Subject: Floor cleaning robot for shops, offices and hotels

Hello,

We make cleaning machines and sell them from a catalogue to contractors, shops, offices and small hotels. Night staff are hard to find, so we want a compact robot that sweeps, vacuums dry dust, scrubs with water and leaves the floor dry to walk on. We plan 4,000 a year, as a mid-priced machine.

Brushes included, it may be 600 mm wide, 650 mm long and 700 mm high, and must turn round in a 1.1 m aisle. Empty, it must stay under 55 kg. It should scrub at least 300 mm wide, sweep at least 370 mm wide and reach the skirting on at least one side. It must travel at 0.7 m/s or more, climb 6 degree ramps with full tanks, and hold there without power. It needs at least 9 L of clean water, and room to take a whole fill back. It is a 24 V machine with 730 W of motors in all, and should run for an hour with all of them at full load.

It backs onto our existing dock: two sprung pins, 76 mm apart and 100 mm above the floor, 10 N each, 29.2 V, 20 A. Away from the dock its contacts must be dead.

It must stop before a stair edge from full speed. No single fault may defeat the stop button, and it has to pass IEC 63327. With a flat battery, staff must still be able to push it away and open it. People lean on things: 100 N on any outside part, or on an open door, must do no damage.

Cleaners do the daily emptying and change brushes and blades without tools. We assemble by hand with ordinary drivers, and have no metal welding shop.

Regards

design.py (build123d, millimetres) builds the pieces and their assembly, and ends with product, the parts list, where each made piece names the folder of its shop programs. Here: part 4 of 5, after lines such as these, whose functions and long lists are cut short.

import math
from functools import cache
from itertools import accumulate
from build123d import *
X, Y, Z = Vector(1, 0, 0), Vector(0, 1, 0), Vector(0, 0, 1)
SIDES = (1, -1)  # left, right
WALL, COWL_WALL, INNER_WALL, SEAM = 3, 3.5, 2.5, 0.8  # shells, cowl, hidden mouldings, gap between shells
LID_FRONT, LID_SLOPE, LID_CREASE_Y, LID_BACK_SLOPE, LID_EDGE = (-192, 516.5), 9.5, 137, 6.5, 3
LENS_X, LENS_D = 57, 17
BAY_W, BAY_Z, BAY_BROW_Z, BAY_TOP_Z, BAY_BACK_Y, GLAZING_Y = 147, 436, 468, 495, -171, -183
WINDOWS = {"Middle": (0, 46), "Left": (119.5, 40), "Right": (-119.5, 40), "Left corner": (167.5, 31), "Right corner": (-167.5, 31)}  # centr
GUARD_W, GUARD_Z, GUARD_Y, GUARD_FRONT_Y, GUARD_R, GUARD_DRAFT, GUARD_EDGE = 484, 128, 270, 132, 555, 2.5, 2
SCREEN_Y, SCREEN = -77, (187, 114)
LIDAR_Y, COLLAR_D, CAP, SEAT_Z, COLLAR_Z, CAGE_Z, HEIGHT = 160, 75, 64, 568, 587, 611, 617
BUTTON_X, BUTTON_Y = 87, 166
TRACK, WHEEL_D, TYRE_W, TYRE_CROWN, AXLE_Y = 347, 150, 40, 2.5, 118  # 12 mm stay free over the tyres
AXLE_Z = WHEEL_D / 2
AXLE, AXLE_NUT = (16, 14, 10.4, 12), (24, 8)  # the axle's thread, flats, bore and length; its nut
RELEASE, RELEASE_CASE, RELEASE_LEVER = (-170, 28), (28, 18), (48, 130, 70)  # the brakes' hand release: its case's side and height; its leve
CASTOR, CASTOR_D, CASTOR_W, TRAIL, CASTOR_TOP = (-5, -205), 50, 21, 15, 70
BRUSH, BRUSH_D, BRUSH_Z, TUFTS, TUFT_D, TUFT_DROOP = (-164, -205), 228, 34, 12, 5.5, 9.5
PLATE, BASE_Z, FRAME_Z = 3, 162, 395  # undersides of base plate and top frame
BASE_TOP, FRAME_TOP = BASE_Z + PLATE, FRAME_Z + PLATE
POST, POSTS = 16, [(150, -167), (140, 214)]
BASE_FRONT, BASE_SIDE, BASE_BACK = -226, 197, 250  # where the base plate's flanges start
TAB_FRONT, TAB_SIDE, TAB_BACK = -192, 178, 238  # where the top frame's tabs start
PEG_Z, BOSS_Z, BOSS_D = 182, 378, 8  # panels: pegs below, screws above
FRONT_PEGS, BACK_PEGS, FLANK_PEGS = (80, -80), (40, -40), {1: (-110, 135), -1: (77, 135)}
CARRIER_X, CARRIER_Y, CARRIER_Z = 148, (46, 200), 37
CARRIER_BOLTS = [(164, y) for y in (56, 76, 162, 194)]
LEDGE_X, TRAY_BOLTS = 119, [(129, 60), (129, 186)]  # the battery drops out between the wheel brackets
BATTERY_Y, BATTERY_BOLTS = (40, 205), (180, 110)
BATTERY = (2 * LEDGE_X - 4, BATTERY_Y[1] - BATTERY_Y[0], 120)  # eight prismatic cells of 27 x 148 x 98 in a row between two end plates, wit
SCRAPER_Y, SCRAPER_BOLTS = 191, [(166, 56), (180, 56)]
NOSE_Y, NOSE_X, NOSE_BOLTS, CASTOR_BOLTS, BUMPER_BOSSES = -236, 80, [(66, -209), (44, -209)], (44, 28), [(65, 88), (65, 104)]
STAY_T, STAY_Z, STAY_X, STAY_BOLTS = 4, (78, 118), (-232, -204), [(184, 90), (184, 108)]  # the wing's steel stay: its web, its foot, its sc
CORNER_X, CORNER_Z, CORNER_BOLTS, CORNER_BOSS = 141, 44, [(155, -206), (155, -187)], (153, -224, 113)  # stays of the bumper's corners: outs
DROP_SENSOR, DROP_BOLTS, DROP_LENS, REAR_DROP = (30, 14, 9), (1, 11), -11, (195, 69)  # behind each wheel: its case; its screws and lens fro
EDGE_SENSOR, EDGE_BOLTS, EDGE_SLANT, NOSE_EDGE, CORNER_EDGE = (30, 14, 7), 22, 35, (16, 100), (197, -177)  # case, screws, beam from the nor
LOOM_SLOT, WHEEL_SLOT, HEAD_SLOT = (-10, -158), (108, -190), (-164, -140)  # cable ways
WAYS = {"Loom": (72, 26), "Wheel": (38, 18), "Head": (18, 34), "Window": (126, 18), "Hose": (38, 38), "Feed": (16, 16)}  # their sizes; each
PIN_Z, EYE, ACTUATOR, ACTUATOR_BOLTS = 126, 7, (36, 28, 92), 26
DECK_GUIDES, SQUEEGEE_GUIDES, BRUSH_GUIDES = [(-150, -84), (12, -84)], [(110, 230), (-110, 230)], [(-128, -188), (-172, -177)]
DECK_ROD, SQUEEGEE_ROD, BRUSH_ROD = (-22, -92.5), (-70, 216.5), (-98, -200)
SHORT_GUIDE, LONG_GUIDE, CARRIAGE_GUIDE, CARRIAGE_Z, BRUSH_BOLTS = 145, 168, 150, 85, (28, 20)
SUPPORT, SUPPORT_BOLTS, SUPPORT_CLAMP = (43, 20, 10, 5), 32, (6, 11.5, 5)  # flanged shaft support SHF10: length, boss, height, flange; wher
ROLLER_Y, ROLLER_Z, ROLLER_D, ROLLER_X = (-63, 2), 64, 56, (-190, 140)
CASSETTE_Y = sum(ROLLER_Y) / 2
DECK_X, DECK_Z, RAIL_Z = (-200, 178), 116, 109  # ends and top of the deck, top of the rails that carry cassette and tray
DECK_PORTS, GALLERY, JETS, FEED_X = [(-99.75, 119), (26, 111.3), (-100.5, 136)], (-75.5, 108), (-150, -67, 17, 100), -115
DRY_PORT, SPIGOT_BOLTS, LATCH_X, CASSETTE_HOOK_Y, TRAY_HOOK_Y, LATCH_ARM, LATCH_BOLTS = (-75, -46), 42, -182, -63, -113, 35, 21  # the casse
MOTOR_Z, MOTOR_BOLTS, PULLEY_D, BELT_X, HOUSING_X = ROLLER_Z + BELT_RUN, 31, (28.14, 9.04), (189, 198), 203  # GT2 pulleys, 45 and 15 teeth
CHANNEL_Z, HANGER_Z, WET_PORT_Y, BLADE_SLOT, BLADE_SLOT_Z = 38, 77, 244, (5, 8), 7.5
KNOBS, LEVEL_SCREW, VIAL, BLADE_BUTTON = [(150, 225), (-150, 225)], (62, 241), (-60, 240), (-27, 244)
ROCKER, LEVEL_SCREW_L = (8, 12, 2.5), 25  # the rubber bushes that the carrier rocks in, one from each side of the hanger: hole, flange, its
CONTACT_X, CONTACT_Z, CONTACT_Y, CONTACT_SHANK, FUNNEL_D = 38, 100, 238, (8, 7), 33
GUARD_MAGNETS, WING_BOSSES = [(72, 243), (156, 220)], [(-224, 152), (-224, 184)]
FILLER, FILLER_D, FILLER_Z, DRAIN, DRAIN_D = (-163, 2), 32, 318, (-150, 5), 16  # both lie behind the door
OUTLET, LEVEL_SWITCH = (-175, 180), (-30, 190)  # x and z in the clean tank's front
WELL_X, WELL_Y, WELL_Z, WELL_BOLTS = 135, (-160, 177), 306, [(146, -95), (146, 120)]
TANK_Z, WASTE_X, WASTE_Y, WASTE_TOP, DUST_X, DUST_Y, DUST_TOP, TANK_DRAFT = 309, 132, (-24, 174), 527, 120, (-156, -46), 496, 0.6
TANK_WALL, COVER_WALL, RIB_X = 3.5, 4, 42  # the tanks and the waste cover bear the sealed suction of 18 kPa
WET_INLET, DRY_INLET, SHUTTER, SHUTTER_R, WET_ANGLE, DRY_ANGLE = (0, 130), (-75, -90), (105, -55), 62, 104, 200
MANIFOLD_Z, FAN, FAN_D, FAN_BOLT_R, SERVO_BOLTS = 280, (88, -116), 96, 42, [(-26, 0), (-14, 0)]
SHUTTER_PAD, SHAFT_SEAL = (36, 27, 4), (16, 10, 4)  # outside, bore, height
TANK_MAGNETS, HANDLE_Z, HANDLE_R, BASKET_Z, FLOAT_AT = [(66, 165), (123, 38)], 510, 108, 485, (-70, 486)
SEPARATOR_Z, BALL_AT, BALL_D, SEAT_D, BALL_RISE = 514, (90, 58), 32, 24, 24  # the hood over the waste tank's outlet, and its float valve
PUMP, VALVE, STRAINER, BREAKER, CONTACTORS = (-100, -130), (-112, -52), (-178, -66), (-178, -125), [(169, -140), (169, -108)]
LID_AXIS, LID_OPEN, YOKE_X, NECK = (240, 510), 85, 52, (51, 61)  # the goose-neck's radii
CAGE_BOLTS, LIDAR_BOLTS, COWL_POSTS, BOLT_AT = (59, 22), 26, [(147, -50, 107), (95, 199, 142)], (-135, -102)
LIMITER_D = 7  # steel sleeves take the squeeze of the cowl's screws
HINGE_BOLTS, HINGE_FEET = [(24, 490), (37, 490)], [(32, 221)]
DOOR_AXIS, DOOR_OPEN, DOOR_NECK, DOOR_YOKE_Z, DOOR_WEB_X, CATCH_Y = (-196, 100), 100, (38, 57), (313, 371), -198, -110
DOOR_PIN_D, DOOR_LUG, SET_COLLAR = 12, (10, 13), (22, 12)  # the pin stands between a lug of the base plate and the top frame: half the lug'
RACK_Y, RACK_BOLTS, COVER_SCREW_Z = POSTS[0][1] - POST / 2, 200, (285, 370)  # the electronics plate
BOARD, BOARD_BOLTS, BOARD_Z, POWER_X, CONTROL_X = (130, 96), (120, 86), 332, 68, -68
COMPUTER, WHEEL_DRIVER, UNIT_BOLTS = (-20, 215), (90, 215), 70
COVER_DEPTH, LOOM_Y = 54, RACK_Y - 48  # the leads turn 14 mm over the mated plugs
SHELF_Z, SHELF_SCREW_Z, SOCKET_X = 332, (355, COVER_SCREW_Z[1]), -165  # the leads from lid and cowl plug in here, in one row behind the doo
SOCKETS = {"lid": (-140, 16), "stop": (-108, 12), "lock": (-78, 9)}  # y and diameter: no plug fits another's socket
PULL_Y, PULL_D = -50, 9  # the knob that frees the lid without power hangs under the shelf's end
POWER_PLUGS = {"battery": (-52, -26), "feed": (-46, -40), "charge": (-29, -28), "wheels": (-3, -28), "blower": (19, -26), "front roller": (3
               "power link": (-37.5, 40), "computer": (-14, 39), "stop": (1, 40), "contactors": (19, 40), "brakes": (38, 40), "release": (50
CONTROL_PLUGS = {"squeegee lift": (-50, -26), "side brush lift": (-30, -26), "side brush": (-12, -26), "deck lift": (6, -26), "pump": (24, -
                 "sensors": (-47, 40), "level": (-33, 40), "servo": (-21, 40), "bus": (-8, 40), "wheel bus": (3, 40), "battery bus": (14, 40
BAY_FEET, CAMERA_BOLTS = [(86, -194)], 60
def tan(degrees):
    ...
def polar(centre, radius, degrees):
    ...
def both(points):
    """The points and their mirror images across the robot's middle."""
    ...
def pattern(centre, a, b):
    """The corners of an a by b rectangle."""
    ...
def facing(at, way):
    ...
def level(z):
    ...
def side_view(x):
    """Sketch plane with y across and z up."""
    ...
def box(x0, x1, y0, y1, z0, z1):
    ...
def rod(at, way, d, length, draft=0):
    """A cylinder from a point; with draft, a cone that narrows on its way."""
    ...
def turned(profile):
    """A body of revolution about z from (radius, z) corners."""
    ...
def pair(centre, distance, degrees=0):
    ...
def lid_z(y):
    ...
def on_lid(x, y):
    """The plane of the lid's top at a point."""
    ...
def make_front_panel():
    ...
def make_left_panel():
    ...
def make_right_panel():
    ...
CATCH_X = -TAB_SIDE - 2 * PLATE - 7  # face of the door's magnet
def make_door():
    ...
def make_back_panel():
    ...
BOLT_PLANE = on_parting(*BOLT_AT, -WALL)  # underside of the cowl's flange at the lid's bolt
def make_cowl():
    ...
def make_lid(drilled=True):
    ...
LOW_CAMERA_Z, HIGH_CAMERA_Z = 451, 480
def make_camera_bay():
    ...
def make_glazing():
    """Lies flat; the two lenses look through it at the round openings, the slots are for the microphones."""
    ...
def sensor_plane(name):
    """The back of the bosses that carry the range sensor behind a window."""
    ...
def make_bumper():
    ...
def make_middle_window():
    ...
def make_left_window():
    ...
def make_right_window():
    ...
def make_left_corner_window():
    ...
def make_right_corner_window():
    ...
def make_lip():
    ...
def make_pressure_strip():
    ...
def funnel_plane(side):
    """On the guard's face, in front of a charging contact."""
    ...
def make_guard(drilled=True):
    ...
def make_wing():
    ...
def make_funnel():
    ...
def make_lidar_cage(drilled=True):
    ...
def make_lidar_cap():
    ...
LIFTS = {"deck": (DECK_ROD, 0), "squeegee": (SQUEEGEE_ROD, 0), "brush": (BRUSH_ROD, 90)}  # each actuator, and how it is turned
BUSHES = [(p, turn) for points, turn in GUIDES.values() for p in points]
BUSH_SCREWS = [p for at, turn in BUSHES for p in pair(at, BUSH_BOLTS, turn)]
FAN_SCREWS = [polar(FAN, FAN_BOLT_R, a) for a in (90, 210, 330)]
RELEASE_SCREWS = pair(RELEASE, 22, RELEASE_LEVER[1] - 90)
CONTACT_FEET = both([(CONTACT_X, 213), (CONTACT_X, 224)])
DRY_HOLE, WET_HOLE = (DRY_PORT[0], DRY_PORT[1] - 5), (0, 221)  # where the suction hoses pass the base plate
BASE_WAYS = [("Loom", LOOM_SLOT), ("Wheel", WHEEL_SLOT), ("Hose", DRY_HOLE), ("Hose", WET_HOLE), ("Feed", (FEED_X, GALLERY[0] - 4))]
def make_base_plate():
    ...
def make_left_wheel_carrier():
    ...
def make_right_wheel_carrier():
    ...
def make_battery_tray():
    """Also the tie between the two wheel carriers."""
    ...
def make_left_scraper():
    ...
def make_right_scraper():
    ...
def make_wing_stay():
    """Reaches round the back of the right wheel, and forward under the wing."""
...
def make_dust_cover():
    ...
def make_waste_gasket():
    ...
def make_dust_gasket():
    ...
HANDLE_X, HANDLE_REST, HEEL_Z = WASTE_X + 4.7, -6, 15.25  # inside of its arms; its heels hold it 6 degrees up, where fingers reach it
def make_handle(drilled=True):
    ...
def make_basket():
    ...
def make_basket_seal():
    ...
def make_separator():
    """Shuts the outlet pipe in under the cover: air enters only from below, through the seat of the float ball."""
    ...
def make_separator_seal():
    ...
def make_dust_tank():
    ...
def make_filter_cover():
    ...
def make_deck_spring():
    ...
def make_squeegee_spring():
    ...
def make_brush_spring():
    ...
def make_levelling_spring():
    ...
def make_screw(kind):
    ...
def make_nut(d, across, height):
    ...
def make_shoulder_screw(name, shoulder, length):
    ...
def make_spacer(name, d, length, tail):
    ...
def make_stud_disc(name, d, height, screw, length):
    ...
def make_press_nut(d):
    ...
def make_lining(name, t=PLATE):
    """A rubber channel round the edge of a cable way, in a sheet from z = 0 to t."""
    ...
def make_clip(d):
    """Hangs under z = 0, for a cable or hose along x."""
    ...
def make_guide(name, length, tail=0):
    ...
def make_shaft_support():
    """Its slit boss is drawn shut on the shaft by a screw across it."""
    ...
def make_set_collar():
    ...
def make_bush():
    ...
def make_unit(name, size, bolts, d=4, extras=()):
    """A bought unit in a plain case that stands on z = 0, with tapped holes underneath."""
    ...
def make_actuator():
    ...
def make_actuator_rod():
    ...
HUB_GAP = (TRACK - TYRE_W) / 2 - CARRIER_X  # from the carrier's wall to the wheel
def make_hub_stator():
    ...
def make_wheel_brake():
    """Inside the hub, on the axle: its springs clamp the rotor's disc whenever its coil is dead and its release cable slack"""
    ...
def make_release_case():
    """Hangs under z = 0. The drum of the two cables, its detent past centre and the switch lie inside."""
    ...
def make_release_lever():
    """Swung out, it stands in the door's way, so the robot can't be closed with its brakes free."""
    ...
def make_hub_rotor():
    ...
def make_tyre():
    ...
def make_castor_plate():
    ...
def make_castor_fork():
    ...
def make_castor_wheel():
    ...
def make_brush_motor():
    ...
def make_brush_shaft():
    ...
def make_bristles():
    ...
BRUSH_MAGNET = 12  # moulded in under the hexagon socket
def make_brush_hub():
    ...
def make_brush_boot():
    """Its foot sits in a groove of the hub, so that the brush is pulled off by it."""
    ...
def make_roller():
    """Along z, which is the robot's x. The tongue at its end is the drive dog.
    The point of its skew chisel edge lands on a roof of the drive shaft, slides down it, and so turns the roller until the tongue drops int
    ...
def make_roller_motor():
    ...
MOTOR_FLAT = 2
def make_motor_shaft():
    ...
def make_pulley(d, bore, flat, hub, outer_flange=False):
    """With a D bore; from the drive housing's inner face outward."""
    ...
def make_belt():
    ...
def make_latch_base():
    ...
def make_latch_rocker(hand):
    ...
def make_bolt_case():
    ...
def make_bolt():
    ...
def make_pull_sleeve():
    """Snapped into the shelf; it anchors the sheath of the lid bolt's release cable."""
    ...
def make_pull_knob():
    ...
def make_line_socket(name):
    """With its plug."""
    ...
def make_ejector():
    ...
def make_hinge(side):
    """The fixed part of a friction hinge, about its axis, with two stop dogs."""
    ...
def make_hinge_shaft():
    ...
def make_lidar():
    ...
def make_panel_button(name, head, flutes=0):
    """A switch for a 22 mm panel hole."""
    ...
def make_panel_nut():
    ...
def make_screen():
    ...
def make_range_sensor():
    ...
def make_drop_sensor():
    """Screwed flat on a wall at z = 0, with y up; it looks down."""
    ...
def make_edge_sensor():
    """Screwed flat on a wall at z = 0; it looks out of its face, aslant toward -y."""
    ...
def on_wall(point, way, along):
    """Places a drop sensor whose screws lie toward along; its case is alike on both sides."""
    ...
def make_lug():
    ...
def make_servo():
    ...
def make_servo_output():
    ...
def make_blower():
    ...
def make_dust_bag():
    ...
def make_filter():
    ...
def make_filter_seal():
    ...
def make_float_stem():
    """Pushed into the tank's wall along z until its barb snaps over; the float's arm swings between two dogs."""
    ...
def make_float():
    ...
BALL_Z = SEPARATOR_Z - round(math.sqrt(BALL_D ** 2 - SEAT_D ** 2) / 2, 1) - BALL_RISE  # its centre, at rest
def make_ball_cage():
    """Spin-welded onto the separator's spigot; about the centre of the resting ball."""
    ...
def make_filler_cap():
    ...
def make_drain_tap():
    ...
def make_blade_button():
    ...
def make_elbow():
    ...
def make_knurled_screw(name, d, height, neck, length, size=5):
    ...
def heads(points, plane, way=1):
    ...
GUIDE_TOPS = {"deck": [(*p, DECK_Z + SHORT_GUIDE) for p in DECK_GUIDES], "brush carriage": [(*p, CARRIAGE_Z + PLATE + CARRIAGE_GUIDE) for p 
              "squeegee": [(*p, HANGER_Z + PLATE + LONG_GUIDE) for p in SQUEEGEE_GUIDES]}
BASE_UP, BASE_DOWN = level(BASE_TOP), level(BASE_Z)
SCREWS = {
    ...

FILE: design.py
    "squeegee rod": ("ISO4762 M5x12", "squeegee", [facing((SQUEEGEE_ROD[0], SQUEEGEE_ROD[1] + EYE / 2, PIN_Z), Y)]),
    "brush rod": ("ISO4762 M5x12", "brush carriage", [facing((BRUSH_ROD[0] - EYE / 2, BRUSH_ROD[1], PIN_Z), -X)]),
    "gearmotor": ("ISO4762 M3x8", "brush carriage", heads(GEARBOX_SCREWS, level(CARRIAGE_Z + PLATE))),
    **{f"{body} stops": ("ISO4762 M5x10", body, [facing((x, y, z + 1.2), Z) for x, y, z in tops]) for body, tops in GUIDE_TOPS.items()},
}
# Press nuts give the 3 mm sheets a thread of one diameter or more: size, sheet, and the planes that they stand on
LUG_X, LUG_Y = BRUSH_ROD[0] + EYE / 2 + PLATE, SQUEEGEE_ROD[1] - EYE / 2 - PLATE
NUTS = {
    "carriers": (5, "Base plate-1", heads(both(CARRIER_BOLTS), BASE_UP)),
    "on the base": (4, "Base plate-1", heads(CONTACT_FEET + RELEASE_SCREWS + both(GUARD_MAGNETS), BASE_UP)),
    "under the base": (4, "Base plate-1", heads(BUSH_SCREWS + FAN_SCREWS, BASE_DOWN, -1)),
    **{f"{name} scraper": (4, f"{name.title()} wheel carrier-1", heads(SCRAPER_BOLTS, side_view(side * (CARRIER_X - PLATE)), -side)) for name, side in (("left", 1), ("right", -1))},
    **{f"{name} ledge": (6, f"{name.title()} wheel carrier-1", heads([(side * x, y) for x, y in TRAY_BOLTS], level(CARRIER_Z + 2 * PLATE))) for name, side in (("left", 1), ("right", -1))},
    "wing stay": (5, "Right wheel carrier-1", heads(STAY_BOLTS, side_view(-CARRIER_X), -1)),
    "nose": (5, "Nose bracket-1", heads(both(NOSE_BOLTS), level(BASE_Z - PLATE), -1)),
    **{f"{name} corner": (5, f"{name.title()} corner stay-1", heads([(side * x, y) for x, y in CORNER_BOLTS], level(BASE_Z - STAY_T), -1)) for name, side in (("left", 1), ("right", -1))},
    "head brackets": (4, "Top frame-1", heads(both(BAY_FEET + HINGE_FEET + WELL_BOLTS), level(FRAME_Z), -1)),
    "door magnet": (4, "Top frame-1", heads([(CATCH_Y, BOSS_Z)], side_view(-TAB_SIDE - PLATE))),
    "carriage guide": (6, "Brush carriage-1", heads(BRUSH_GUIDES, level(CARRIAGE_Z), -1)),
    "brush rod": (5, "Brush carriage-1", [facing((LUG_X, BRUSH_ROD[1], PIN_Z), X)]),
    "squeegee rod": (5, "Squeegee hanger-1", [facing((SQUEEGEE_ROD[0], LUG_Y, PIN_Z), -Y)]),
    "levelling": (5, "Squeegee hanger-1", heads([LEVEL_SCREW], level(HANGER_Z), -1)),
}


def screw_name(kind):
    return {"ISO4762": "Cap screw", "ISO7380": "Button screw", "TAPPING": "Tapping screw"}[kind.split()[0]] + " " + kind.split()[1]


def screws_of(kind):
    return [plane.location * make_screw(kind) for k, _, planes in SCREWS.values() if k == kind for plane in planes]


def nuts_of(d):
    nut = make_press_nut(d)
    return [plane.location * nut for size, _, planes in NUTS.values() if size == d for plane in planes]


def numbers_in(table, group):
    """The numbers of the copies in one fastening."""
    kind, _, planes = table[group]
    before = sum(len(p) for k, _, p in list(table.values())[:list(table).index(group)] if k == kind)
    return range(before + 1, before + len(planes) + 1)


def screws(group):
    return copies(screw_name(SCREWS[group][0]), *numbers_in(SCREWS, group))


def nuts(group):
    return copies(f"Press nut M{NUTS[group][0]}", *numbers_in(NUTS, group))


def copies(name, *numbers):
    return [f"{name}-{k}" for k in numbers]


def all_of(name, count):
    return copies(name, *range(1, count + 1))


def one(*names):
    return [f"{name}-1" for name in names]


def put(names, way=None, travel=0, **more):
    return {"put": names, **({"from": list(way), "travel": travel} if way else {}), **more}


def drive(group, travel=0):
    kind, _, planes = SCREWS[group]
    return put(screws(group), planes[0].z_dir, travel or float(kind.split("x")[1]) + 3)


def press_nuts(sheet):
    return [put(nuts(group), planes[0].z_dir, 6) for group, (_, host, planes) in NUTS.items() if host == f"{sheet}-1"]


def group(name, *steps):
    return {"group": name, "steps": list(steps)}


def at(point, way=Z, turn=0):
    return facing(point, way).location * Rot(0, 0, turn)


def upright(x, y):
    """For pieces that are drawn lying flat and stand along the robot: their y is up."""
    return Plane((x, y, 0), x_dir=Y * math.copysign(1, x), z_dir=X * math.copysign(1, x)).location


def cable(d, finish, *way):
    """A cable along corners, bent at three diameters where there is room. A corner is (x, y, z) on the frame, or (x, y, z, body)."""
    points, bodies = [Vector(*p[:3]) for p in way], [p[3] if len(p) > 3 else "frame" for p in way]
    runs = [b - a for a, b in zip(points, points[1:])]
    wanted = [0, *(3.1 * d * tan(a.get_angle(b) / 2) for a, b in zip(runs, runs[1:])), 0]
    room = [1, *(min(1, (run.length - 0.6) / (a + b + 1e-9)) for run, a, b in zip(runs, wanted, wanted[1:])), 1]
    through = []
    for k, (point, body) in enumerate(zip(points, bodies)):
        setback = wanted[k] * min(room[k], room[k + 1])
        for run, side in [(runs[j], side) for j, side in ((k - 1, -1), (k, 1)) if 0 <= j < len(runs)]:
            through.append([body, [round(v, 1) for v in point + run.normalized() * setback * side], [round(v, 3) for v in run.normalized()]])
    return {"d": d, "finish": finish, "through": through}


def plug(name, shift=0):
    """The last two corners of a cable: in front of its plug, and on it."""
    middle, (x, z) = (POWER_X, POWER_PLUGS[name]) if name in POWER_PLUGS else (CONTROL_X, CONTROL_PLUGS[name])
    return [(middle + x + shift, y, BOARD_Z + z) for y in (LOOM_Y, RACK_Y - 18)]


def window(name, shift=0, lane=-164, rise=0):
    """From behind the electronics plate through its window to a plug."""
    front, end = plug(name, shift)
    return [(front[0], lane, RACK_WINDOW_Z + rise), (*front[:2], RACK_WINDOW_Z + rise), front, end]


def socket(x, lane=-152):
    """From behind the electronics plate into the computer."""
    return [(x, lane, SOCKETS_Z), (x, RACK_Y - 2, SOCKETS_Z)]


def over_shelf(name, d, finish, lead, drop, *onward):
    """A lead from the head, down through the top frame to its socket on the shelf, and the loom from there: down to the height drop, and onward."""
    at = (SOCKET_X, SOCKETS[name][0])
    return [cable(d, finish, *lead, *to_shelf(lead[-1], at, 12)), cable(d, finish, (*at, SHELF_Z - 12), (*at, drop), *onward)]


def to_shelf(over, at, height):
    """From over the top frame's slot to a place on the shelf."""
    return [(*over[:2], FRAME_Z - 16), (*at, SHELF_Z + 32), (*at, SHELF_Z + height)] if math.dist(over[:2], at) > 1 else [(*at, SHELF_Z + height)]


def past_shelf(over, lane, x):
    """From over the top frame's slot down beside the shelf, and into the computer's own socket for this lead."""
    return [over, (*over[:2], FRAME_Z - 10), (-144, lane, SHELF_Z + 26), (-144, lane, SOCKETS_Z), *socket(x, lane)]


def under_lid(x, y, depth=8):
    return x, y, lid_z(y) - depth, "lid"


def over_hinge(radius, lane):
    """Along the lid's right goose-neck, across beside the hinge with slack, and forward over the top frame to its slot."""
    x = -YOKE_X - 5
    neck = [(x, *polar(LID_AXIS, radius + 3, a), "lid") for a in (150, 178, 208)]
    return [*neck, (x - 12, LID_AXIS[0] - 26, 445), (-115, 222, 470), (lane, 176, 436), (lane, HEAD_SLOT[1] + 10, 436)]


PEGS = ([((x, BASE_FRONT - PLATE, PEG_Z), -Y) for x in FRONT_PEGS] + [((x, BASE_BACK + PLATE, PEG_Z), Y) for x in BACK_PEGS]
        + [((side * (BASE_SIDE + PLATE), y, PEG_Z), X * side) for side in SIDES for y in FLANK_PEGS[side]] + [((-BASE_SIDE - PLATE, CATCH_Y, PEG_Z), -X)])
DROPS = [((side * (CARRIER_X - PLATE), *REAR_DROP), -X * side, -Y) for side in SIDES]
EDGES = ([Plane((side * CORNER_EDGE[0], CORNER_EDGE[1], CORNER_Z), x_dir=-Y * side, z_dir=-Z) for side in SIDES]
         + [facing((x, NOSE_Y, z), -Y) for x, z in both([NOSE_EDGE])])
PULL = facing((SOCKET_X, PULL_Y, SHELF_Z - PLATE), -Z)
LATCHES = [Location((*p, DECK_Z), (0, 0, turn)) for p, turn in zip(HOOKS, (90, -90))]
FLOAT_PLACE = Plane((FLOAT_AT[0], WASTE_Y[0] + TANK_WALL + (WASTE_TOP - FLOAT_AT[1]) * tan(TANK_DRAFT), FLOAT_AT[1]), x_dir=-X, z_dir=(0, 1, tan(TANK_DRAFT))).location
SPEAKER, ANTENNA = (-167, -62, FRAME_TOP), (-165, 10, FRAME_TOP)
CROSS_Y = BATTERY_Y[0] - 10  # the wheels' leads cross in front of the battery
FLOAT_SENSOR, DOOR_SENSOR, CLIPS = (-99, -8), (-168, -10, FRAME_Z), [((-85, CROSS_Y), 0), ((30, CROSS_Y), 0), ((84, -20), 90)]
DRAIN_HOSE, DRAIN_CLIP = 12, (-188, -125)
CUFFS = [(*WET_INLET, WELL_Z - 20), (*DRY_INLET, WELL_Z - 20), (*DRY_PORT, DECK_Z + 6), (0, WET_PORT_Y, KNOB_Z + 4)]

if __name__ == "__main__":
    front_post, back_post, contact_bracket, contact, funnel, end_plate = make_front_post(), make_back_post(), make_contact_bracket(), make_contact(), make_funnel(), make_end_plate()
    drive_shaft, port_seal, deck_spring, squeegee_spring = make_drive_shaft(), make_port_seal(), make_deck_spring(), make_squeegee_spring()
    stator, rotor, tyre, castor_wheel, axle_nut = make_hub_stator(), make_hub_rotor(), make_tyre(), make_castor_wheel(), make_nut(AXLE[0], *AXLE_NUT)
    bush, actuator, actuator_rod = make_bush(), make_actuator(), make_actuator_rod()
    short_guide, long_guide, stop_washer, guide_nut = make_guide("Short guide", SHORT_GUIDE), make_guide("Long guide", LONG_GUIDE, 10), make_ring(15, 5.3, 1.2), make_nut(6, 10, 7)
    roller, roller_motor, motor_shaft, belt = make_roller(), make_roller_motor(), make_motor_shaft(), make_belt()

    big_pulley, small_pulley, washer = make_pulley(PULLEY_D[0], 8, FLAT[0], 0), make_pulley(PULLEY_D[1], 5.03, MOTOR_FLAT, 4, outer_flange=True), make_ring(9, 4.3, 0.8)
    inner_608, outer_608, inner_688, outer_688 = make_ring(12.5, 8, 7), make_ring(22, 12.6, 7), make_ring(10.6, 8, 5), make_ring(16, 10.7, 5)
    latch_base, hinge_shaft, panel_nut, range_sensor = make_latch_base(), make_hinge_shaft(), make_panel_nut(), make_range_sensor()
    grommet = turned([(3.9, -1.5), (7.5, -1.5), (7.5, 0), (5.5, 0), (5.5, PLATE), (7, PLATE), (6, PLATE + 1.5), (3.9, PLATE + 1.5)])
    pot_magnet, strike, disc_magnet = make_stud_disc("Pot magnet", 16, 7, 4, 5), make_stud_disc("Strike disc", 14, 2, 4.2, 9), make_ring(12, 0, 3)
    magnet_spacer = make_spacer("Magnet spacer", 4, BASE_Z - GUARD_Z - 9, 5)
    front_cowl_post, back_cowl_post, limiter = make_front_cowl_post(), make_back_cowl_post(), make_ring(LIMITER_D + 0.08, 5.3, INNER_WALL)
    insulator, insulating_washer, lug = turned([(4.05, -2), (5.5, -2), (5.5, 0), (10, 0), (10, 3), (4.05, 3)]), make_ring(18, 8.1, 2), make_lug()
    standoff, insert, set_screw = make_ring(4.2, 3, 8), turned([(2.5, 0), (2.5, -8), (3, -8), (3, 0)]), rod((0, 0, 0), -Z, 5, 5)
    hand_screw, handle_pin, handle_nut = make_knurled_screw("Hand screw", 22, 8, 7, 14), make_shoulder_screw("Handle pin", 8.6, 16), make_nut(5, 8, 6.2)
    handle_washer, seal_washer, yoke_washer = make_ring(16, 5.2, 4.5), make_ring(12, 5, 1.5), make_ring(12, 4.3, 1)
    hose_lining, window_lining, cuff, clip = make_lining("Hose"), make_lining("Window", 2), make_ring(33, 26.8, 14), make_clip(6)
    brake, drop_sensor, contactor, spacer_688 = make_wheel_brake(), make_drop_sensor(), make_unit("Contactor", (44, 28, 56), pair((0, 0), 18, 90)), make_ring(10.4, 8.05, 8)
    carriage_guide, thumb_screw = make_guide("Carriage guide", CARRIAGE_GUIDE, 6.5), make_knurled_screw("Thumb screw", 14, 5, 6.5, 14, size=4)
    edge_sensor, shaft_support = make_edge_sensor(), make_shaft_support()
    eye, collar, brim = ROCKER[0] / 2 + 0.1, ROCKER[1] / 2, ROCKER[2] + 0.3
    rocker = turned([(2.6, -PLATE / 2), (eye, -PLATE / 2), (eye, 0), (collar, 0), (collar, brim), (2.6, brim)])
    assembly = Compound(children=[
        Location() * make_base_plate(),  # Base plate-1
        Location() * make_left_wheel_carrier(),  # Left wheel carrier-1
        Location() * make_right_wheel_carrier(),  # Right wheel carrier-1
        Location() * make_battery_tray(),  # Battery tray-1
        Location() * make_left_scraper(),  # Left scraper-1
        Location() * make_right_scraper(),  # Right scraper-1
        Location() * make_nose_bracket(),  # Nose bracket-1
        Location() * make_left_corner_stay(),  # Left corner stay-1
        Location() * make_right_corner_stay(),  # Right corner stay-1
        *[Pos(*p, BASE_TOP) * front_post for p in both(POSTS[:1])],  # Front post
        *[Pos(*p, BASE_TOP) * back_post for p in both(POSTS[1:])],  # Back post
        Location() * make_top_frame(),  # Top frame-1
        *[at(p, way) * grommet for p, way in PEGS],  # Grommet
        Location() * make_front_panel(),  # Front panel-1
        Location() * make_left_panel(),  # Left panel-1
        Location() * make_right_panel(),  # Right panel-1
        Location() * make_back_panel(),  # Back panel-1
        Location() * make_door(),  # Door-1
        Location() * make_door_yoke(),  # Door yoke-1
        Pos(*DOOR_AXIS, BASE_TOP) * make_door_pin(),  # Door pin-1
        Pos(*DOOR_AXIS, DOOR_YOKE_Z[0] - SET_COLLAR[1]) * make_set_collar(),  # Set collar-1
        at((DOOR_AXIS[0], DOOR_AXIS[1] - DOOR_PIN_D / 2 - 8, DOOR_YOKE_Z[0] - SET_COLLAR[1] / 2), -Y) * rod((0, 0, 0), -Z, 6, 8),  # Set screw-1
        Pos(*DOOR_AXIS, DOOR_YOKE_Z[1]) * make_door_sleeve(),  # Door sleeve-1
        Location() * make_cowl(),  # Cowl-1
        *[Pos(x, y, FRAME_TOP) * front_cowl_post for x, y, _ in both(COWL_POSTS[:1])],  # Front cowl post
        *[Pos(x, y, FRAME_TOP) * back_cowl_post for x, y, _ in both(COWL_POSTS[1:])],  # Back cowl post
        *[Pos(x, y, FRAME_TOP + h) * limiter for x, y, h in both(COWL_POSTS)],  # Cowl sleeve
        Location() * make_camera_bay(),  # Camera bay-1
        Location() * make_bay_bracket(),  # Bay bracket-1
        at((0, GLAZING_Y, HIGH_CAMERA_Z), -Y) * make_glazing(),  # Glazing-1
        at((0, BAY_BACK_Y, LOW_CAMERA_Z), -Y) * make_unit("Depth camera", (130, 22, 12), pair((0, 0), CAMERA_BOLTS), 3),  # Depth camera-1
        at((0, BAY_BACK_Y, HIGH_CAMERA_Z), -Y) * make_unit("Colour camera", (132, 19, 9), pair((0, 0), CAMERA_BOLTS), 3, [rod((x, 1, 8), Z, LENS_D - 1, 5.5) for x in (LENS_X, -LENS_X)]),  # Colour camera-1
        Location() * make_lid(),  # Lid-1
        Location() * make_lid_yoke(),  # Lid yoke-1
        Location() * make_hinge_bracket(),  # Hinge bracket-1
        Pos(0, *LID_AXIS) * make_hinge(1),  # Left hinge-1
        Pos(0, *LID_AXIS) * make_hinge(-1),  # Right hinge-1
        *[at((0, *LID_AXIS), X * side) * hinge_shaft for side in SIDES],  # Hinge shaft
        BOLT_PLANE.location * make_bolt_case(),  # Lid lock-1
        BOLT_PLANE.location * make_bolt(),  # Lid bolt-1
        BOLT_PLANE.location * make_ejector(),  # Lid ejector-1
        PULL.location * make_pull_sleeve(),  # Pull sleeve-1
        PULL.location * make_pull_knob(),  # Pull knob-1
        on_lid(0, SCREEN_Y).location * make_screen(),  # Screen-1
        Pos(0, LIDAR_Y, SEAT_Z) * make_lidar(),  # Lidar-1
        Pos(0, LIDAR_Y, SEAT_Z) * make_lidar_cage(),  # Lidar cage-1
        Pos(0, LIDAR_Y, CAGE_Z) * make_lidar_cap(),  # Lidar cap-1
        on_lid(-BUTTON_X, BUTTON_Y).location * make_panel_button("Stop button", [(13, 0), (13, 1.5), (14.5, 1.5), (14.5, 6.5, 2), (9, 8.5)], flutes=12),  # Stop button-1
        on_lid(BUTTON_X, BUTTON_Y).location * make_panel_button("Lid button", [(13, 0), (12.5, 1.5), (9.5, 1.5), (9.5, 0.8)]),  # Lid button-1
        *[on_lid(*p).offset(-WALL * math.cos(math.radians(LID_BACK_SLOPE)) - 4).location * panel_nut for p in both([(BUTTON_X, BUTTON_Y)])],  # Panel nut
        Location() * make_bumper(),  # Bumper-1
        Location() * make_lip(),  # Lip-1
        Location() * make_pressure_strip(),  # Pressure strip-1
        Location() * make_middle_window(),  # Middle window-1
        Location() * make_left_window(),  # Left window-1
        Location() * make_right_window(),  # Right window-1
        Location() * make_left_corner_window(),  # Left corner window-1
        Location() * make_right_corner_window(),  # Right corner window-1
        *[Pos(*sensor_plane(name), 0) * range_sensor for name in WINDOWS],  # Range sensor
        *[on_wall(*place) * drop_sensor for place in DROPS],  # Drop sensor
        *[plane.location * edge_sensor for plane in EDGES],  # Edge sensor
        Location() * make_guard(),  # Guard-1
        Location() * make_wing(),  # Wing-1
        Location() * make_wing_stay(),  # Wing stay-1
        *[funnel_plane(side).location * funnel for side in SIDES],  # Funnel
        *[at((*p, BASE_Z), -Z) * magnet_spacer for p in both(GUARD_MAGNETS)],  # Magnet spacer
        *[at((*p, GUARD_Z + 9), -Z) * pot_magnet for p in both(GUARD_MAGNETS)],  # Pot magnet
        at((CATCH_X + 7, CATCH_Y, BOSS_Z), -X) * pot_magnet,  # Pot magnet-5
        *[Pos(*p, GUARD_Z) * strike for p in both(GUARD_MAGNETS)],  # Strike disc
        *[Pos(*p, WASTE_TOP) * strike for p in both(TANK_MAGNETS)],  # Strike disc
        at((CATCH_X - 2, CATCH_Y, BOSS_Z), X) * strike,  # Strike disc-9
        *[Pos(side * CONTACT_X, 0, BASE_Z) * contact_bracket for side in SIDES],  # Contact bracket
        *[at((side * CONTACT_X, CONTACT_Y + 3 - CONTACT_SHANK[1], CONTACT_Z), Y) * contact for side in SIDES],  # Charging contact
        *[at((side * CONTACT_X, CONTACT_Y, CONTACT_Z), Y) * insulator for side in SIDES],  # Insulating bush
        *[at((side * CONTACT_X, CONTACT_Y - 4, CONTACT_Z), Y) * insulating_washer for side in SIDES],  # Insulating washer
        *[at((side * CONTACT_X, CONTACT_Y - 4, CONTACT_Z), -Y) * lug for side in SIDES],  # Cable lug
        *[at((side * CARRIER_X, AXLE_Y, AXLE_Z), X * side) * stator for side in SIDES],  # Hub stator
        *[at((side * (CARRIER_X + HUB_GAP + 24.2), AXLE_Y, AXLE_Z), X * side) * brake for side in SIDES],  # Wheel brake
        *[at((side * (CARRIER_X + HUB_GAP), AXLE_Y, AXLE_Z), X * side) * rotor for side in SIDES],  # Hub rotor
        *[at((side * (CARRIER_X + HUB_GAP), AXLE_Y, AXLE_Z), X * side) * tyre for side in SIDES],  # Tyre
        *[at((side * (CARRIER_X - PLATE), AXLE_Y, AXLE_Z), -X * side) * axle_nut for side in SIDES],  # Axle nut
        Pos(*RELEASE, BASE_Z) * make_release_case(),  # Brake release-1
        at((*RELEASE, BASE_Z), Z, RELEASE_LEVER[1]) * make_release_lever(),  # Release lever-1
        Pos(*CASTOR, 0) * make_castor_plate(),  # Castor plate-1
        Pos(*CASTOR, 0) * make_castor_fork(),  # Castor fork-1
        *[at((CASTOR[0] + side * 0.5, CASTOR[1] + TRAIL, CASTOR_D / 2), X * side) * castor_wheel for side in SIDES],  # Castor wheel
        Pos(0, sum(BATTERY_Y) / 2, CARRIER_Z + PLATE) * make_unit("Battery", BATTERY, pattern((0, 0), *BATTERY_BOLTS), 6),  # Battery-1
        *[at((*p, BASE_TOP), Z, turn) * bush for p, turn in BUSHES],  # Guide bush
        *[at((*p, BASE_TOP), Z, turn) * actuator for p, turn in LIFTS.values()],  # Lift actuator
        *[at((*p, BASE_TOP), Z, turn) * actuator_rod for p, turn in LIFTS.values()],  # Actuator rod
        *[Pos(x, y, z - SHORT_GUIDE) * short_guide for x, y, z in GUIDE_TOPS["deck"]],  # Short guide
        *[Pos(*p, DECK_Z) * shaft_support for p in DECK_GUIDES],  # Shaft support
        *[Pos(*p, CARRIAGE_Z + PLATE) * carriage_guide for p in BRUSH_GUIDES],  # Carriage guide
        *[Pos(x, y, z - LONG_GUIDE) * long_guide for x, y, z in GUIDE_TOPS["squeegee"]],  # Long guide
        *[Pos(*p) * stop_washer for tops in GUIDE_TOPS.values() for p in tops],  # Stop washer
        *[at((*p, HANGER_Z), -Z) * guide_nut for p in SQUEEGEE_GUIDES],  # Guide nut
        *[Pos(*p, DECK_Z + SUPPORT[2]) * deck_spring for p in DECK_GUIDES],  # Deck spring
        *[Pos(*p, HANGER_Z + PLATE) * squeegee_spring for p in SQUEEGEE_GUIDES],  # Squeegee spring
        Pos(*BRUSH_GUIDES[0], CARRIAGE_Z + PLATE) * make_brush_spring(),  # Brush spring-1
        Location() * make_deck(),  # Deck-1
        *[at((x, *GALLERY), -X * way) * set_screw for x, way in zip(DECK_X, SIDES)],  # Gallery plug
        Pos(FEED_X, GALLERY[0], DECK_Z) * make_elbow(),  # Water inlet-1
        Pos(*DRY_PORT, DECK_Z) * make_spigot(),  # Hose spigot-1
        *[place * latch_base for place in LATCHES],  # Latch base
        LATCHES[0] * make_latch_rocker(1),  # Cassette latch-1
        LATCHES[1] * make_latch_rocker(-1),  # Tray latch-1
        Location() * make_drive_housing(),  # Drive housing-1
        Location() * make_drive_cover(),  # Drive cover-1
        *[at((DECK_X[1], y, MOTOR_Z), X) * roller_motor for y in ROLLER_Y],  # Roller motor
        *[at((DECK_X[1], y, MOTOR_Z), X) * motor_shaft for y in ROLLER_Y],  # Motor rotor
        *[at((DECK_X[1] + PLATE, y, MOTOR_Z), X) * small_pulley for y in ROLLER_Y],  # Small pulley
        *[at((DECK_X[1] + PLATE, y, ROLLER_Z), X) * big_pulley for y in ROLLER_Y],  # Large pulley
        *[at((BELT_X[0] + 0.2, y, ROLLER_Z), X) * belt for y in ROLLER_Y],  # Belt
        *[at((SHAFT_X, y, ROLLER_Z), X) * drive_shaft for y in ROLLER_Y],  # Drive shaft
        *[at((x, y, ROLLER_Z), X) * inner_688 for x in (DECK_X[1] - 15, DECK_X[1] - 2) for y in ROLLER_Y],  # Drive bearing inner
        *[at((x, y, ROLLER_Z), X) * outer_688 for x in (DECK_X[1] - 15, DECK_X[1] - 2) for y in ROLLER_Y],  # Drive bearing outer
        *[at((DECK_X[1] - 10, y, ROLLER_Z), X) * spacer_688 for y in ROLLER_Y],  # Bearing spacer
        *[at((BELT_X[1], y, ROLLER_Z), X) * washer for y in ROLLER_Y],  # Washer M4
        *[at((side * YOKE_X, *LID_AXIS), X * side) * yoke_washer for side in SIDES],  # Yoke washer
        Location() * make_hood(),  # Cassette hood-1
        *[upright(x, CASSETTE_Y) * end_plate for x in HOOD_X[::-1]],  # End plate
        *[at((HOOD_X[0] - PLATE, *p), -X) * thumb_screw for p in hood_section()[1]],  # Thumb screw
        Location() * make_rear_skirt(),  # Rear skirt-1
        *[at((0, y, ROLLER_Z), X) * roller for y in ROLLER_Y],  # Roller
        *[at((x, y, ROLLER_Z), X * way) * inner_608 for x, way in zip(HOOD_X[::-1], SIDES) for y in ROLLER_Y],  # Roller bearing inner
        *[at((x, y, ROLLER_Z), X * way) * outer_608 for x, way in zip(HOOD_X[::-1], SIDES) for y in ROLLER_Y],  # Roller bearing outer
        Location() * make_tray(),  # Debris tray-1
        Location() * make_front_skirt(),  # Front skirt-1
        Location() * make_carriage(),  # Brush carriage-1
        Pos(*BRUSH, 0) * make_brush_motor(),  # Brush gearmotor-1
        Pos(*BRUSH, 0) * make_brush_shaft(),  # Brush shaft-1
        Pos(*BRUSH, 0) * make_brush_hub(),  # Brush hub-1
        Pos(*BRUSH, BRUSH_Z + 1) * make_ring(BRUSH_MAGNET, 0, 2),  # Brush magnet-1
        Pos(*BRUSH, 0) * make_bristles(),  # Bristles-1
        Pos(*BRUSH, 0) * make_brush_boot(),  # Brush boot-1
        Location() * make_hanger(),  # Squeegee hanger-1
        Location() * make_squeegee_carrier(),  # Squeegee carrier-1
        Location() * make_blade_core(),  # Blade core-1
        Location() * make_outer_blade(),  # Outer blade-1
        Location() * make_inner_blade(),  # Inner blade-1
        Pos(*BLADE_BUTTON, BLADE_TOP + INNER_WALL) * make_blade_button(),  # Blade button-1
        *[Pos(*p, KNOB_Z) * insert for p in KNOBS],  # Insert
        *[at((*p, z), way) * rocker for z, way in ((HANGER_Z + PLATE, Z), (HANGER_Z, -Z)) for p in KNOBS],  # Rocking bush
        *[Pos(*p, HANGER_Z + PLATE + ROCKER[2]) * hand_screw for p in KNOBS],  # Hand screw
        Pos(*LEVEL_SCREW, BLADE_TOP + INNER_WALL + LEVEL_SCREW_L) * make_knurled_screw("Levelling screw", 15, 5, 2, LEVEL_SCREW_L),  # Levelling screw-1
        Pos(*LEVEL_SCREW, HANGER_Z + PLATE) * make_levelling_spring(),  # Levelling spring-1
        Pos(*VIAL, HANGER_Z) * make_ring(14, 0, 6),  # Bubble level-1
        Location() * make_clean_tank(),  # Clean tank-1
        Pos(*FILLER, FILLER_Z) * make_filler_cap(),  # Filler cap-1
        at((*DRAIN, BASE_TOP), -Z) * make_drain_tap(),  # Drain tap-1
        at((*DRAIN_CLIP, BASE_Z), Z, 90) * make_clip(DRAIN_HOSE),  # Hose clip-1
        on_clean_front(*OUTLET).location * turned([(2, -6), (5.6, -6), (6.7, -3.2), (6.2, -3.2), (6.2, 0), (9, 0), (9, 3), (3, 3), (3, 12), (2, 12)]),  # Tank outlet-1
        on_clean_front(*LEVEL_SWITCH).location * turned([(0, -40), (5.5, -40), (5.5, -6), (6.7, -3.2), (6.1, -3.2), (6.1, 0), (9, 0), (9, 6), (0, 6)]),  # Level switch-1
        Pos(*PUMP, BASE_TOP) * make_unit("Pump", (64, 34, 12), pair((0, 0), 50), 4, [rod((-38, 0, 26), X, 30, 48), box(10, 36, -16, 16, 10, 44)]),  # Pump-1
        Pos(*VALVE, BASE_TOP) * make_unit("Water valve", (28, 22, 16), pair((0, 0), 18), 4, [rod((0, 0, 16), Z, 20, 24)]),  # Water valve-1
        at((*STRAINER, BASE_TOP), Z, 90) * make_unit("Strainer", (30, 26, 20), pair((0, 0), 18), 4, [rod((0, 0, 20), Z, 24, 36)]),  # Strainer-1
        at((*BREAKER, BASE_TOP), Z, 90) * make_unit("Main switch", (46, 28, 56), pair((0, 0), 30), 4, [box(-5, 5, 14, 20, 38, 50)]),  # Main switch-1
        *[Pos(*p, BASE_TOP) * contactor for p in CONTACTORS],  # Contactor
        Location() * make_well(),  # Tank well-1
        Location() * make_manifold(),  # Manifold-1
        Pos(0, 0, MANIFOLD_RIM) * make_manifold_gasket(),  # Manifold gasket-1
        Pos(*SHUTTER, MANIFOLD_Z + INNER_WALL) * make_ring(SHAFT_SEAL[0] + 0.3, SHAFT_SEAL[1] - 0.6, SHAFT_SEAL[2]),  # Shaft seal-1
        at((*SHUTTER, SHUTTER_Z), Z, WET_ANGLE) * make_shutter(),  # Shutter-1
        Pos(*WET_OUTLET, SHUTTER_Z + SHUTTER_T) * make_shutter_pad(),  # Shutter pad-1
        Pos(*SHUTTER, SHUTTER_Z + SHUTTER_T) * make_ring(7, 3.2, 0.5),  # Washer M3-1
        Pos(*SHUTTER, MANIFOLD_Z) * make_servo(),  # Air servo-1
        at((*SHUTTER, MANIFOLD_Z), Z, WET_ANGLE) * make_servo_output(),  # Air servo output-1
        *[Pos(*p, WELL_Z) * port_seal for p in PORTS],  # Port seal
        Pos(*FAN, BASE_TOP) * make_fan_casing(),  # Fan casing-1
        Pos(*FAN, BASE_TOP + INNER_WALL) * make_fan_sleeve(),  # Fan sleeve-1
        Pos(*FAN, BASE_TOP + INNER_WALL) * make_muffler(),  # Muffler-1
        Pos(*FAN, FAN_Z) * make_blower(),  # Blower-1
        Pos(*FAN, MANIFOLD_Z - 4) * make_fan_seal(),  # Fan seal-1
        Location() * make_waste_tank(),  # Waste tank-1
        Location() * make_waste_cover(),  # Waste cover-1
        Pos(0, 0, WASTE_TOP - 1) * make_waste_gasket(),  # Waste gasket-1
        *[Pos(*p, WASTE_TOP + 2) * disc_magnet for p in both(TANK_MAGNETS)],  # Cover magnet
        Location() * make_basket(),  # Basket-1
        Pos(0, 0, WASTE_TOP) * make_basket_seal(),  # Basket seal-1
        Location() * make_separator(),  # Separator-1
        Pos(0, 0, WASTE_TOP) * make_separator_seal(),  # Separator seal-1
        Pos(*BALL_AT, BALL_Z) * make_ball_cage(),  # Ball cage-1
        Pos(*BALL_AT, BALL_Z) * Solid.make_sphere(BALL_D / 2),  # Float ball-1
        Pos(0, HANDLE_Y, HANDLE_Z) * Rot(HANDLE_REST, 0, 0) * make_handle(),  # Tank handle-1
        *[at((side * (HANDLE_X - 0.3), HANDLE_Y, HANDLE_Z), X * side) * handle_pin for side in SIDES],  # Handle pin
        *[at((side * (HANDLE_X - 0.3), HANDLE_Y, HANDLE_Z), -X * side) * handle_washer for side in SIDES],  # Handle washer
        *[at((side * (WASTE_X - TANK_WALL + 0.1), HANDLE_Y, HANDLE_Z), -X * side) * seal_washer for side in SIDES],  # Sealing washer
        *[at((side * (WASTE_X - TANK_WALL - 1.4), HANDLE_Y, HANDLE_Z), -X * side) * handle_nut for side in SIDES],  # Handle nut
        FLOAT_PLACE * make_float_stem(),  # Float stem-1
        FLOAT_PLACE * make_float(),  # Float-1
        Location() * make_dust_tank(),  # Dust tank-1
        Location() * make_dust_cover(),  # Dust cover-1
        Pos(0, 0, DUST_TOP - 1) * make_dust_gasket(),  # Dust gasket-1
        Location() * make_filter(),  # HEPA filter-1
        Location() * make_filter_seal(),  # Filter seal-1
        Location() * make_filter_cover(),  # Filter cover-1
        Location() * make_dust_bag(),  # Dust bag-1
        Location() * make_rack(),  # Electronics plate-1
        Location() * make_splash_cover(),  # Splash cover-1
        Location() * make_socket_shelf(),  # Socket shelf-1
        Pos(SOCKET_X, SOCKETS["lid"][0], SHELF_Z) * make_line_socket("lid"),  # Lid socket-1
        Pos(SOCKET_X, SOCKETS["stop"][0], SHELF_Z) * make_line_socket("stop"),  # Stop socket-1
        Pos(SOCKET_X, SOCKETS["lock"][0], SHELF_Z) * make_line_socket("lock"),  # Lock socket-1
        *[at((x, RACK_Y, z), -Y) * standoff for x, z in BOARD_SCREWS],  # Standoff
        at((POWER_X, RACK_Y - 8, BOARD_Z), -Y) * make_power_board(),  # Power board-1
        at((CONTROL_X, RACK_Y - 8, BOARD_Z), -Y) * make_control_board(),  # Control board-1
        at((COMPUTER[0], RACK_Y - 2, COMPUTER[1]), -Y) * make_unit("Computer", (100, 72, 22), pair((0, 0), UNIT_BOLTS), 4, [box(x - 1, x + 1, -34, 34, 22, 32) for x in range(-42, 43, 12)]),  # Computer-1
        at((WHEEL_DRIVER[0], RACK_Y - 2, WHEEL_DRIVER[1]), -Y) * make_unit("Wheel driver", (96, 72, 28), pair((0, 0), UNIT_BOLTS)),  # Wheel driver-1
        Pos(*SPEAKER) * make_unit("Speaker", (22, 56, 28), []),  # Speaker-1

        Pos(*ANTENNA) * make_unit("Antenna", (18, 70, 8), []),  # Antenna-1
        on_lid(*FLOAT_SENSOR).offset(-WALL * math.cos(math.radians(LID_SLOPE)) - 4).location * make_unit("Float sensor", (20, 12, 4), []),  # Float sensor-1
        at(DOOR_SENSOR, -Z) * make_unit("Door sensor", (12, 20, 8), []),  # Door sensor-1
        Pos(*LOOM_SLOT, BASE_Z) * make_lining("Loom"),  # Loom lining-1
        Pos(*WHEEL_SLOT, BASE_Z) * make_lining("Wheel"),  # Wheel lining-1
        Pos(*BASE_WAYS[-1][1], BASE_Z) * make_lining("Feed"),  # Feed lining-1
        Pos(*HEAD_SLOT, FRAME_Z) * make_lining("Head"),  # Head lining-1
        *[Pos(*p, BASE_Z) * hose_lining for p in (DRY_HOLE, WET_HOLE)],  # Hose lining
        *[at((x, RACK_Y - 2, RACK_WINDOW_Z), Y) * window_lining for x in (POWER_X, CONTROL_X)],  # Window lining
        *[Pos(*p) * cuff for p in CUFFS],  # Hose cuff
        *[at((*p, BASE_Z), Z, turn) * clip for p, turn in CLIPS],  # Cable clip
        *nuts_of(4),  # Press nut M4
        *nuts_of(5),  # Press nut M5
        *nuts_of(6),  # Press nut M6
        *screws_of("ISO4762 M3x6"),  # Cap screw M3x6
        *screws_of("ISO7380 M3x6"),  # Button screw M3x6
        *screws_of("ISO4762 M3x8"),  # Cap screw M3x8
        *screws_of("ISO7380 M3x10"),  # Button screw M3x10
        *screws_of("ISO4762 M3x12"),  # Cap screw M3x12
        *screws_of("ISO7380 M3x25"),  # Button screw M3x25
        *screws_of("ISO4762 M4x8"),  # Cap screw M4x8
        *screws_of("ISO4762 M4x12"),  # Cap screw M4x12
        *screws_of("ISO4762 M5x8"),  # Cap screw M5x8
        *screws_of("ISO4762 M5x10"),  # Cap screw M5x10
        *screws_of("ISO4762 M5x12"),  # Cap screw M5x12
        *screws_of("ISO4762 M5x14"),  # Cap screw M5x14
        *screws_of("ISO7380 M4x6"),  # Button screw M4x6
        *screws_of("ISO7380 M4x8"),  # Button screw M4x8
        *screws_of("ISO7380 M4x10"),  # Button screw M4x10
        *screws_of("ISO7380 M5x12"),  # Button screw M5x12
        *screws_of("ISO7380 M6x10"),  # Button screw M6x10
        *screws_of("ISO7380 M6x12"),  # Button screw M6x12
        *screws_of("ISO7380 M6x16"),  # Button screw M6x16
        *screws_of("TAPPING 2.9x9.5"),  # Tapping screw 2.9x9.5
        *screws_of("TAPPING 4.2x13"),  # Tapping screw 4.2x13
        *screws_of("TAPPING 4.2x16"),  # Tapping screw 4.2x16
    ])

    GRAPHITE, BLACK, SLATE = "#3d3d42 plastic", "#1c1c1e plastic", "#686b7d plastic"
    MADE = [  # material, finish, pieces
        ("PC-ABS", "#2b84a0 plastic", ["Front panel"]),
        ("PC-ABS", SLATE, ["Left panel", "Right panel", "Back panel", "Door"]),
        ("PC-ABS", GRAPHITE, ["Cowl"]),
        ("PC-ABS", "#4a4a4f plastic", ["Lid"]),
        ("PC-ABS", BLACK, ["Bumper"]),
        ("PC-ABS", "#9a9dac plastic", ["Lidar cap"]),
        ("PC-ABS V0", "light grey plastic", ["Splash cover"]),
        ("ABS", "#29292b plastic", ["Guard", "Wing", "Tank well", "Manifold", "Waste cover", "Dust cover", "Debris tray", "Hose spigot"]),
        ("ABS", "#0c0c0d plastic", ["Camera bay"]),
        ("ABS", "#77777b plastic", ["Funnel"]),
        ("ABS", "light grey plastic", ["Filter cover"]),
        ("PC", "#5a5a60 plastic", [f"{name} window" for name in WINDOWS]),
        ("acrylic", "#2c2c30 plastic", ["Glazing"]),
        ("PP", BLACK, ["Waste tank", "Separator", "Fan casing"]),
        ("PP", "dark grey plastic", ["Dust tank"]),
        ("PP", "#e6cf2e plastic", ["Basket"]),
        ("HDPE", "#dfe3e4 plastic", ["Clean tank"]),
        ("PA6-GF30", BLACK, ["Drive housing", "End plate", "Squeegee carrier", "Blade core", "Tank handle"]),
        ("acetal (POM)", "white plastic", ["Door sleeve"]),
        ("rubber EPDM", "#3a3a3c rubber", ["Lip", "Fan sleeve", "Front skirt", "Rear skirt"]),
        ("rubber NR", "#7c1d1b rubber", ["Outer blade", "Inner blade"]),
        ("foam", "black foam", ["Port seal", "Fan seal", "Muffler", "Waste gasket", "Dust gasket", "Manifold gasket", "Shutter pad", "Basket seal", "Separator seal"]),
        ("mild steel S235", "black paint", ["Base plate", "Left wheel carrier", "Right wheel carrier", "Battery tray", "Nose bracket", "Top frame", "Wing stay", "Left corner stay", "Right corner stay"]),
        ("mild steel S235", "zinc steel", ["Lid yoke", "Door yoke", "Hinge bracket"]),
        ("steel DC01", "zinc steel", ["Bay bracket", "Contact bracket", "Brush carriage", "Socket shelf"]),
        ("stainless steel 304", "stainless steel", ["Squeegee hanger", "Shutter", "Door pin"]),
        ("stainless spring steel 301", "stainless steel", ["Deck spring", "Squeegee spring", "Brush spring", "Levelling spring"]),
        ("steel DC01", "dark grey paint", ["Left scraper", "Right scraper"]),
        ("stainless steel 303", "stainless steel", ["Drive shaft"]),
        ("brass C360", "nickel", ["Charging contact"]),
        ("aluminium 5052-H32", "aluminium", ["Electronics plate", "Drive cover"]),
        ("aluminium 6063-T6", "aluminium", ["Front post", "Back post", "Front cowl post", "Back cowl post", "Deck", "Cassette hood"]),
        ("aluminium A380", "#b4b8c8 paint", ["Lidar cage"]),
        ("FR4", "green", ["Power board", "Control board"]),
    ]
    STANDARD = {"Axle nut": "ISO4035 M16x1.5 A2", "Set screw": "ISO4026 M6x8 A2", "Guide nut": "ISO10511 M6x1 A2", "Handle nut": "ISO10511 M5x0.8 A2", "Washer M4": "ISO7089 M4", "Gallery plug": "ISO4026 M5x5 A2",
                "Insert": "INSERT M5x8", "Standoff": "STANDOFF M3x8", "Cover magnet": "MAGNET 12x3", **{screw_name(kind): f"{kind} A2" for kind, _, _ in SCREWS.values()}}
    STEEL, STAINLESS, NYLON, RUBBER, ALLOY = ("steel", "zinc steel"), ("stainless steel 304", "stainless steel"), ("PA6", BLACK), ("rubber EPDM", "black rubber"), ("aluminium", "aluminium")
    UNITS = {  # as ordered: its pieces with material, finish and grams
        "brushless hub servo motor 24 V 150 W, 150 x 40, direct drive, with Hall sensors, 4096-count encoder and spring-applied brake 6 N m, 10 W, with cable release":
            [("Hub stator", *STEEL, 1450), ("Wheel brake", *STEEL, 350), ("Hub rotor", "aluminium", "black paint", 850), ("Tyre", "TPU", "black rubber", 320)],
        "twin-cable brake release lever, latching past centre, with one NC switch 3 A": [("Brake release", "zinc", "zinc steel", 60), ("Release lever", "PA6-GF30", "#e6cf2e plastic", 6)],
        "twin swivel castor 50 mm with outrigger rollers, 40 kg": [("Castor plate", *STEEL, 130), ("Castor fork", "steel", "dark grey paint", 220), ("Castor wheel", "TPU", "black rubber", 45)],
        "LiFePO4 battery pack 25.6 V 40 Ah, eight prismatic cells, with protection board (CAN, 80 A) and thermistor": [("Battery", "ABS", "#24456e plastic", 9300)],
        "self-locking lead screw actuator 24 V 12 W, 300 N, 40 mm, floating rod (pulls only), with limit switches and potentiometer": [("Lift actuator", "aluminium", "dark grey paint", 170), ("Actuator rod", *STAINLESS, 45)],
        "DC motor 24 V 15 W with 40:1 worm gear, 100 rpm, 8 mm hexagon output": [("Brush gearmotor", *STEEL, 170), ("Brush shaft", *STEEL, 22)],
        "side brush 228 mm, 12 tufts, with hub, moulded-in magnet and boot": [("Brush magnet", "steel", "nickel", 1.7), ("Brush hub", "PP", "#d8cf1e plastic", 35), ("Bristles", "PA6", "#4a4a4d plastic", 14), ("Brush boot", *RUBBER, 5)],
        "roller brush 56 x 330, PP bristle, stainless axle with drive tongue": [("Roller", "PP", "#33363c plastic", 340)],
        "brushless motor 42 mm, 24 V 60 W, 3000 rpm, with Hall sensors and built-in driver with speed and direction inputs": [("Roller motor", "aluminium", "black paint", 575), ("Motor rotor", *STEEL, 14)],
        "sealed stainless ball bearing 608-2RS, 8 x 22 x 7": [("Roller bearing inner", *STAINLESS, 4), ("Roller bearing outer", *STAINLESS, 8)],
        "sealed stainless ball bearing 688-2RS, 8 x 16 x 5": [("Drive bearing inner", *STAINLESS, 1.4), ("Drive bearing outer", *STAINLESS, 2.4)],
        "stainless bearing spacer 8 x 10.4 x 8": [("Bearing spacer", *STAINLESS, 2.2)],
        "GT2 pulley, 45 teeth, 8 mm D bore": [("Large pulley", *ALLOY, 18)],
        "GT2 pulley, 15 teeth, two flanges, 5 mm D bore": [("Small pulley", *ALLOY, 3)],
        "GT2 toothed belt 212 x 9": [("Belt", "rubber CR", "black rubber", 4)],
        "push-button rocker latch with spring, left and right hand": [("Latch base", *NYLON, 3), *((name, "acetal (POM)", "#e6cf2e plastic", 4) for name in ("Cassette latch", "Tray latch"))],
        "sealed stainless linear ball bush LMH10L, 10 x 19 x 55": [("Guide bush", "stainless steel 420", "stainless steel", 90)],
        f"hardened stainless guide shaft 10 h6 x {SHORT_GUIDE}, M5 hole": [("Short guide", "stainless steel 420", "stainless steel", 87)],
        "flanged shaft support SHF10, clamping": [("Shaft support", *ALLOY, 13)],
        "set collar DIN 705 A, 12 x 22 x 12, M6": [("Set collar", *STAINLESS, 24)],
        f"hardened stainless guide shaft 10 h6 x {LONG_GUIDE}, M6 stud, M5 hole": [("Long guide", "stainless steel 420", "stainless steel", 103)],
        f"hardened stainless guide shaft 10 h6 x {CARRIAGE_GUIDE}, M6 stud, M5 hole": [("Carriage guide", "stainless steel 420", "stainless steel", 92)],
        "large washer DIN 9021 M5": [("Stop washer", *STAINLESS, 1.5)],
        "washer DIN 125 M3, A2": [("Washer M3", *STAINLESS, 0.1)],
        "large washer DIN 9021 M4": [("Yoke washer", *STAINLESS, 0.8)],
        **{f"serrated press nut M{d} for 3 mm sheet": [(f"Press nut M{d}", *STEEL, grams)] for d, grams in ((4, 1), (5, 1.2), (6, 2.1))},
        **{f"rubber edge grommet for a {a} x {b} opening": [(f"{name} lining", *RUBBER, round((a + b) / 50, 1))] for name, (a, b) in WAYS.items()},
        "rubber cuff for 25 mm stretch hose": [("Hose cuff", *RUBBER, 4)],
        "cable clip 6 mm, self-adhesive": [("Cable clip", *NYLON, 0.6)],
        "hose clip 12 mm, self-adhesive": [("Hose clip", *NYLON, 1.5)],
        "shoulder screw 6 x 8.6, M5": [("Handle pin", *STAINLESS, 6)],
        "nylon spacer washer 5.2 x 16 x 4.5": [("Handle washer", *NYLON, 1)],
        "sealing washer 5 x 12 x 1.5": [("Sealing washer", *RUBBER, 0.2)],
        "rubber grommet 8 x 11 x 3": [("Grommet", *RUBBER, 0.6)],
        "hexagon spacer M4 x 25, male-female": [("Magnet spacer", *STEEL, 8)],
        "knurled compression limiter 5.3 x 7 x 2.5": [("Cowl sleeve", *STEEL, 0.3)],
        "pot magnet 16 x 7 with M4 stud": [("Pot magnet", "steel", "nickel", 11)],
        "magnet strike disc 14 x 2 with self-tapping stud": [("Strike disc", "stainless steel 430", "stainless steel", 3)],
        "insulating flange bush 8 x 11": [("Insulating bush", "PA6", "white plastic", 1)],
        "insulating washer 8 x 18 x 2": [("Insulating washer", "PA6", "white plastic", 0.5)],
        "tinned ring lug M5, 4 mm2": [("Cable lug", "copper", "nickel", 2)],
        "friction hinge pair, 2 x 1.5 N m, stops at 85 degrees": [("Left hinge", "zinc", "zinc steel", 45), ("Right hinge", "zinc", "zinc steel", 45), ("Hinge shaft", *STEEL, 15)],
        "solenoid bolt lock 24 V 6 W, 8 mm, spring return, with cable release and spring ejector 19 to 15 N, 12 mm": [("Lid lock", *STEEL, 75), ("Lid bolt", *STEEL, 8), ("Lid ejector", *STEEL, 5)],
        "snap-in pull knob for a Bowden cable, 8 mm, spring return": [("Pull sleeve", "TPE", BLACK, 1), ("Pull knob", "acetal (POM)", "#e6cf2e plastic", 2)],
        "touch screen 7.5 in with cover glass, 12 V 4 W": [("Screen", "glass", "#424247 paint", 210)],
        "planar lidar, 360 degrees, 25 m, 12 V 3 W": [("Lidar", "PC", "#101012 plastic", 90)],
        "emergency stop button 22 mm, two NC contacts, twist release": [("Stop button", "PA6", "#e0202a plastic", 40)],
        "flat push button 22 mm, 24 V": [("Lid button", "aluminium", "#232326 paint", 25)],
        "panel nut M22 x 1.5": [("Panel nut", *NYLON, 1)],
        "depth camera module 5 V 2.5 W": [("Depth camera", "aluminium", "#0a0a0b paint", 60)],
        "twin colour camera with microphones 5 V 2 W": [("Colour camera", "ABS", "#38383c plastic", 35)],
        "time-of-flight range sensor 5 V": [("Range sensor", "ABS", BLACK, 6)],
        "infrared drop sensor 5 V, 30 to 300 mm, I2C": [("Drop sensor", "ABS", BLACK, 5)],
        "infrared time-of-flight floor sensor 5 V, 20 to 400 mm, 100 Hz, I2C, beam 35 degrees off its normal": [("Edge sensor", "ABS", BLACK, 4)],
        "ribbon pressure switch 8 x 450": [("Pressure strip", "TPE", "grey plastic", 6)],
        "ball lock pin 5 x 5 with push button and knurled press-in body": [("Blade button", *STAINLESS, 8)],
        "knurled hand screw M5 x 14": [("Hand screw", "steel", BLACK, 10)],
        "knurled thumb screw M4 x 14": [("Thumb screw", *STAINLESS, 8)],
        "flanged rubber isolating bush 5 x 8 x 12": [("Rocking bush", *RUBBER, 0.4)],
        "knurled screw M5 x 25": [("Levelling screw", *STAINLESS, 10)],
        "bubble level 14 x 6": [("Bubble level", "acrylic", "#9bd21e plastic", 1)],
        "hose barb M5 with sealing ring, for 4 mm hose": [("Water inlet", "brass", "nickel", 4)],
        "vented push-in tank cap 32 with grip": [("Filler cap", "TPE", "#2a6fd0 plastic", 9)],
        "push-in drain tap 16, quarter turn, for 10 mm hose": [("Drain tap", "TPE", "white plastic", 10)],
        "push-in tank outlet 12 with barb for 4 mm hose": [("Tank outlet", "TPE", "white plastic", 2)],
        "push-in water level switch 12, 5 V": [("Level switch", "TPE", "white plastic", 8)],
        "diaphragm pump 24 V 6 W, 0.4 L/min": [("Pump", "PA6", "dark grey plastic", 220)],
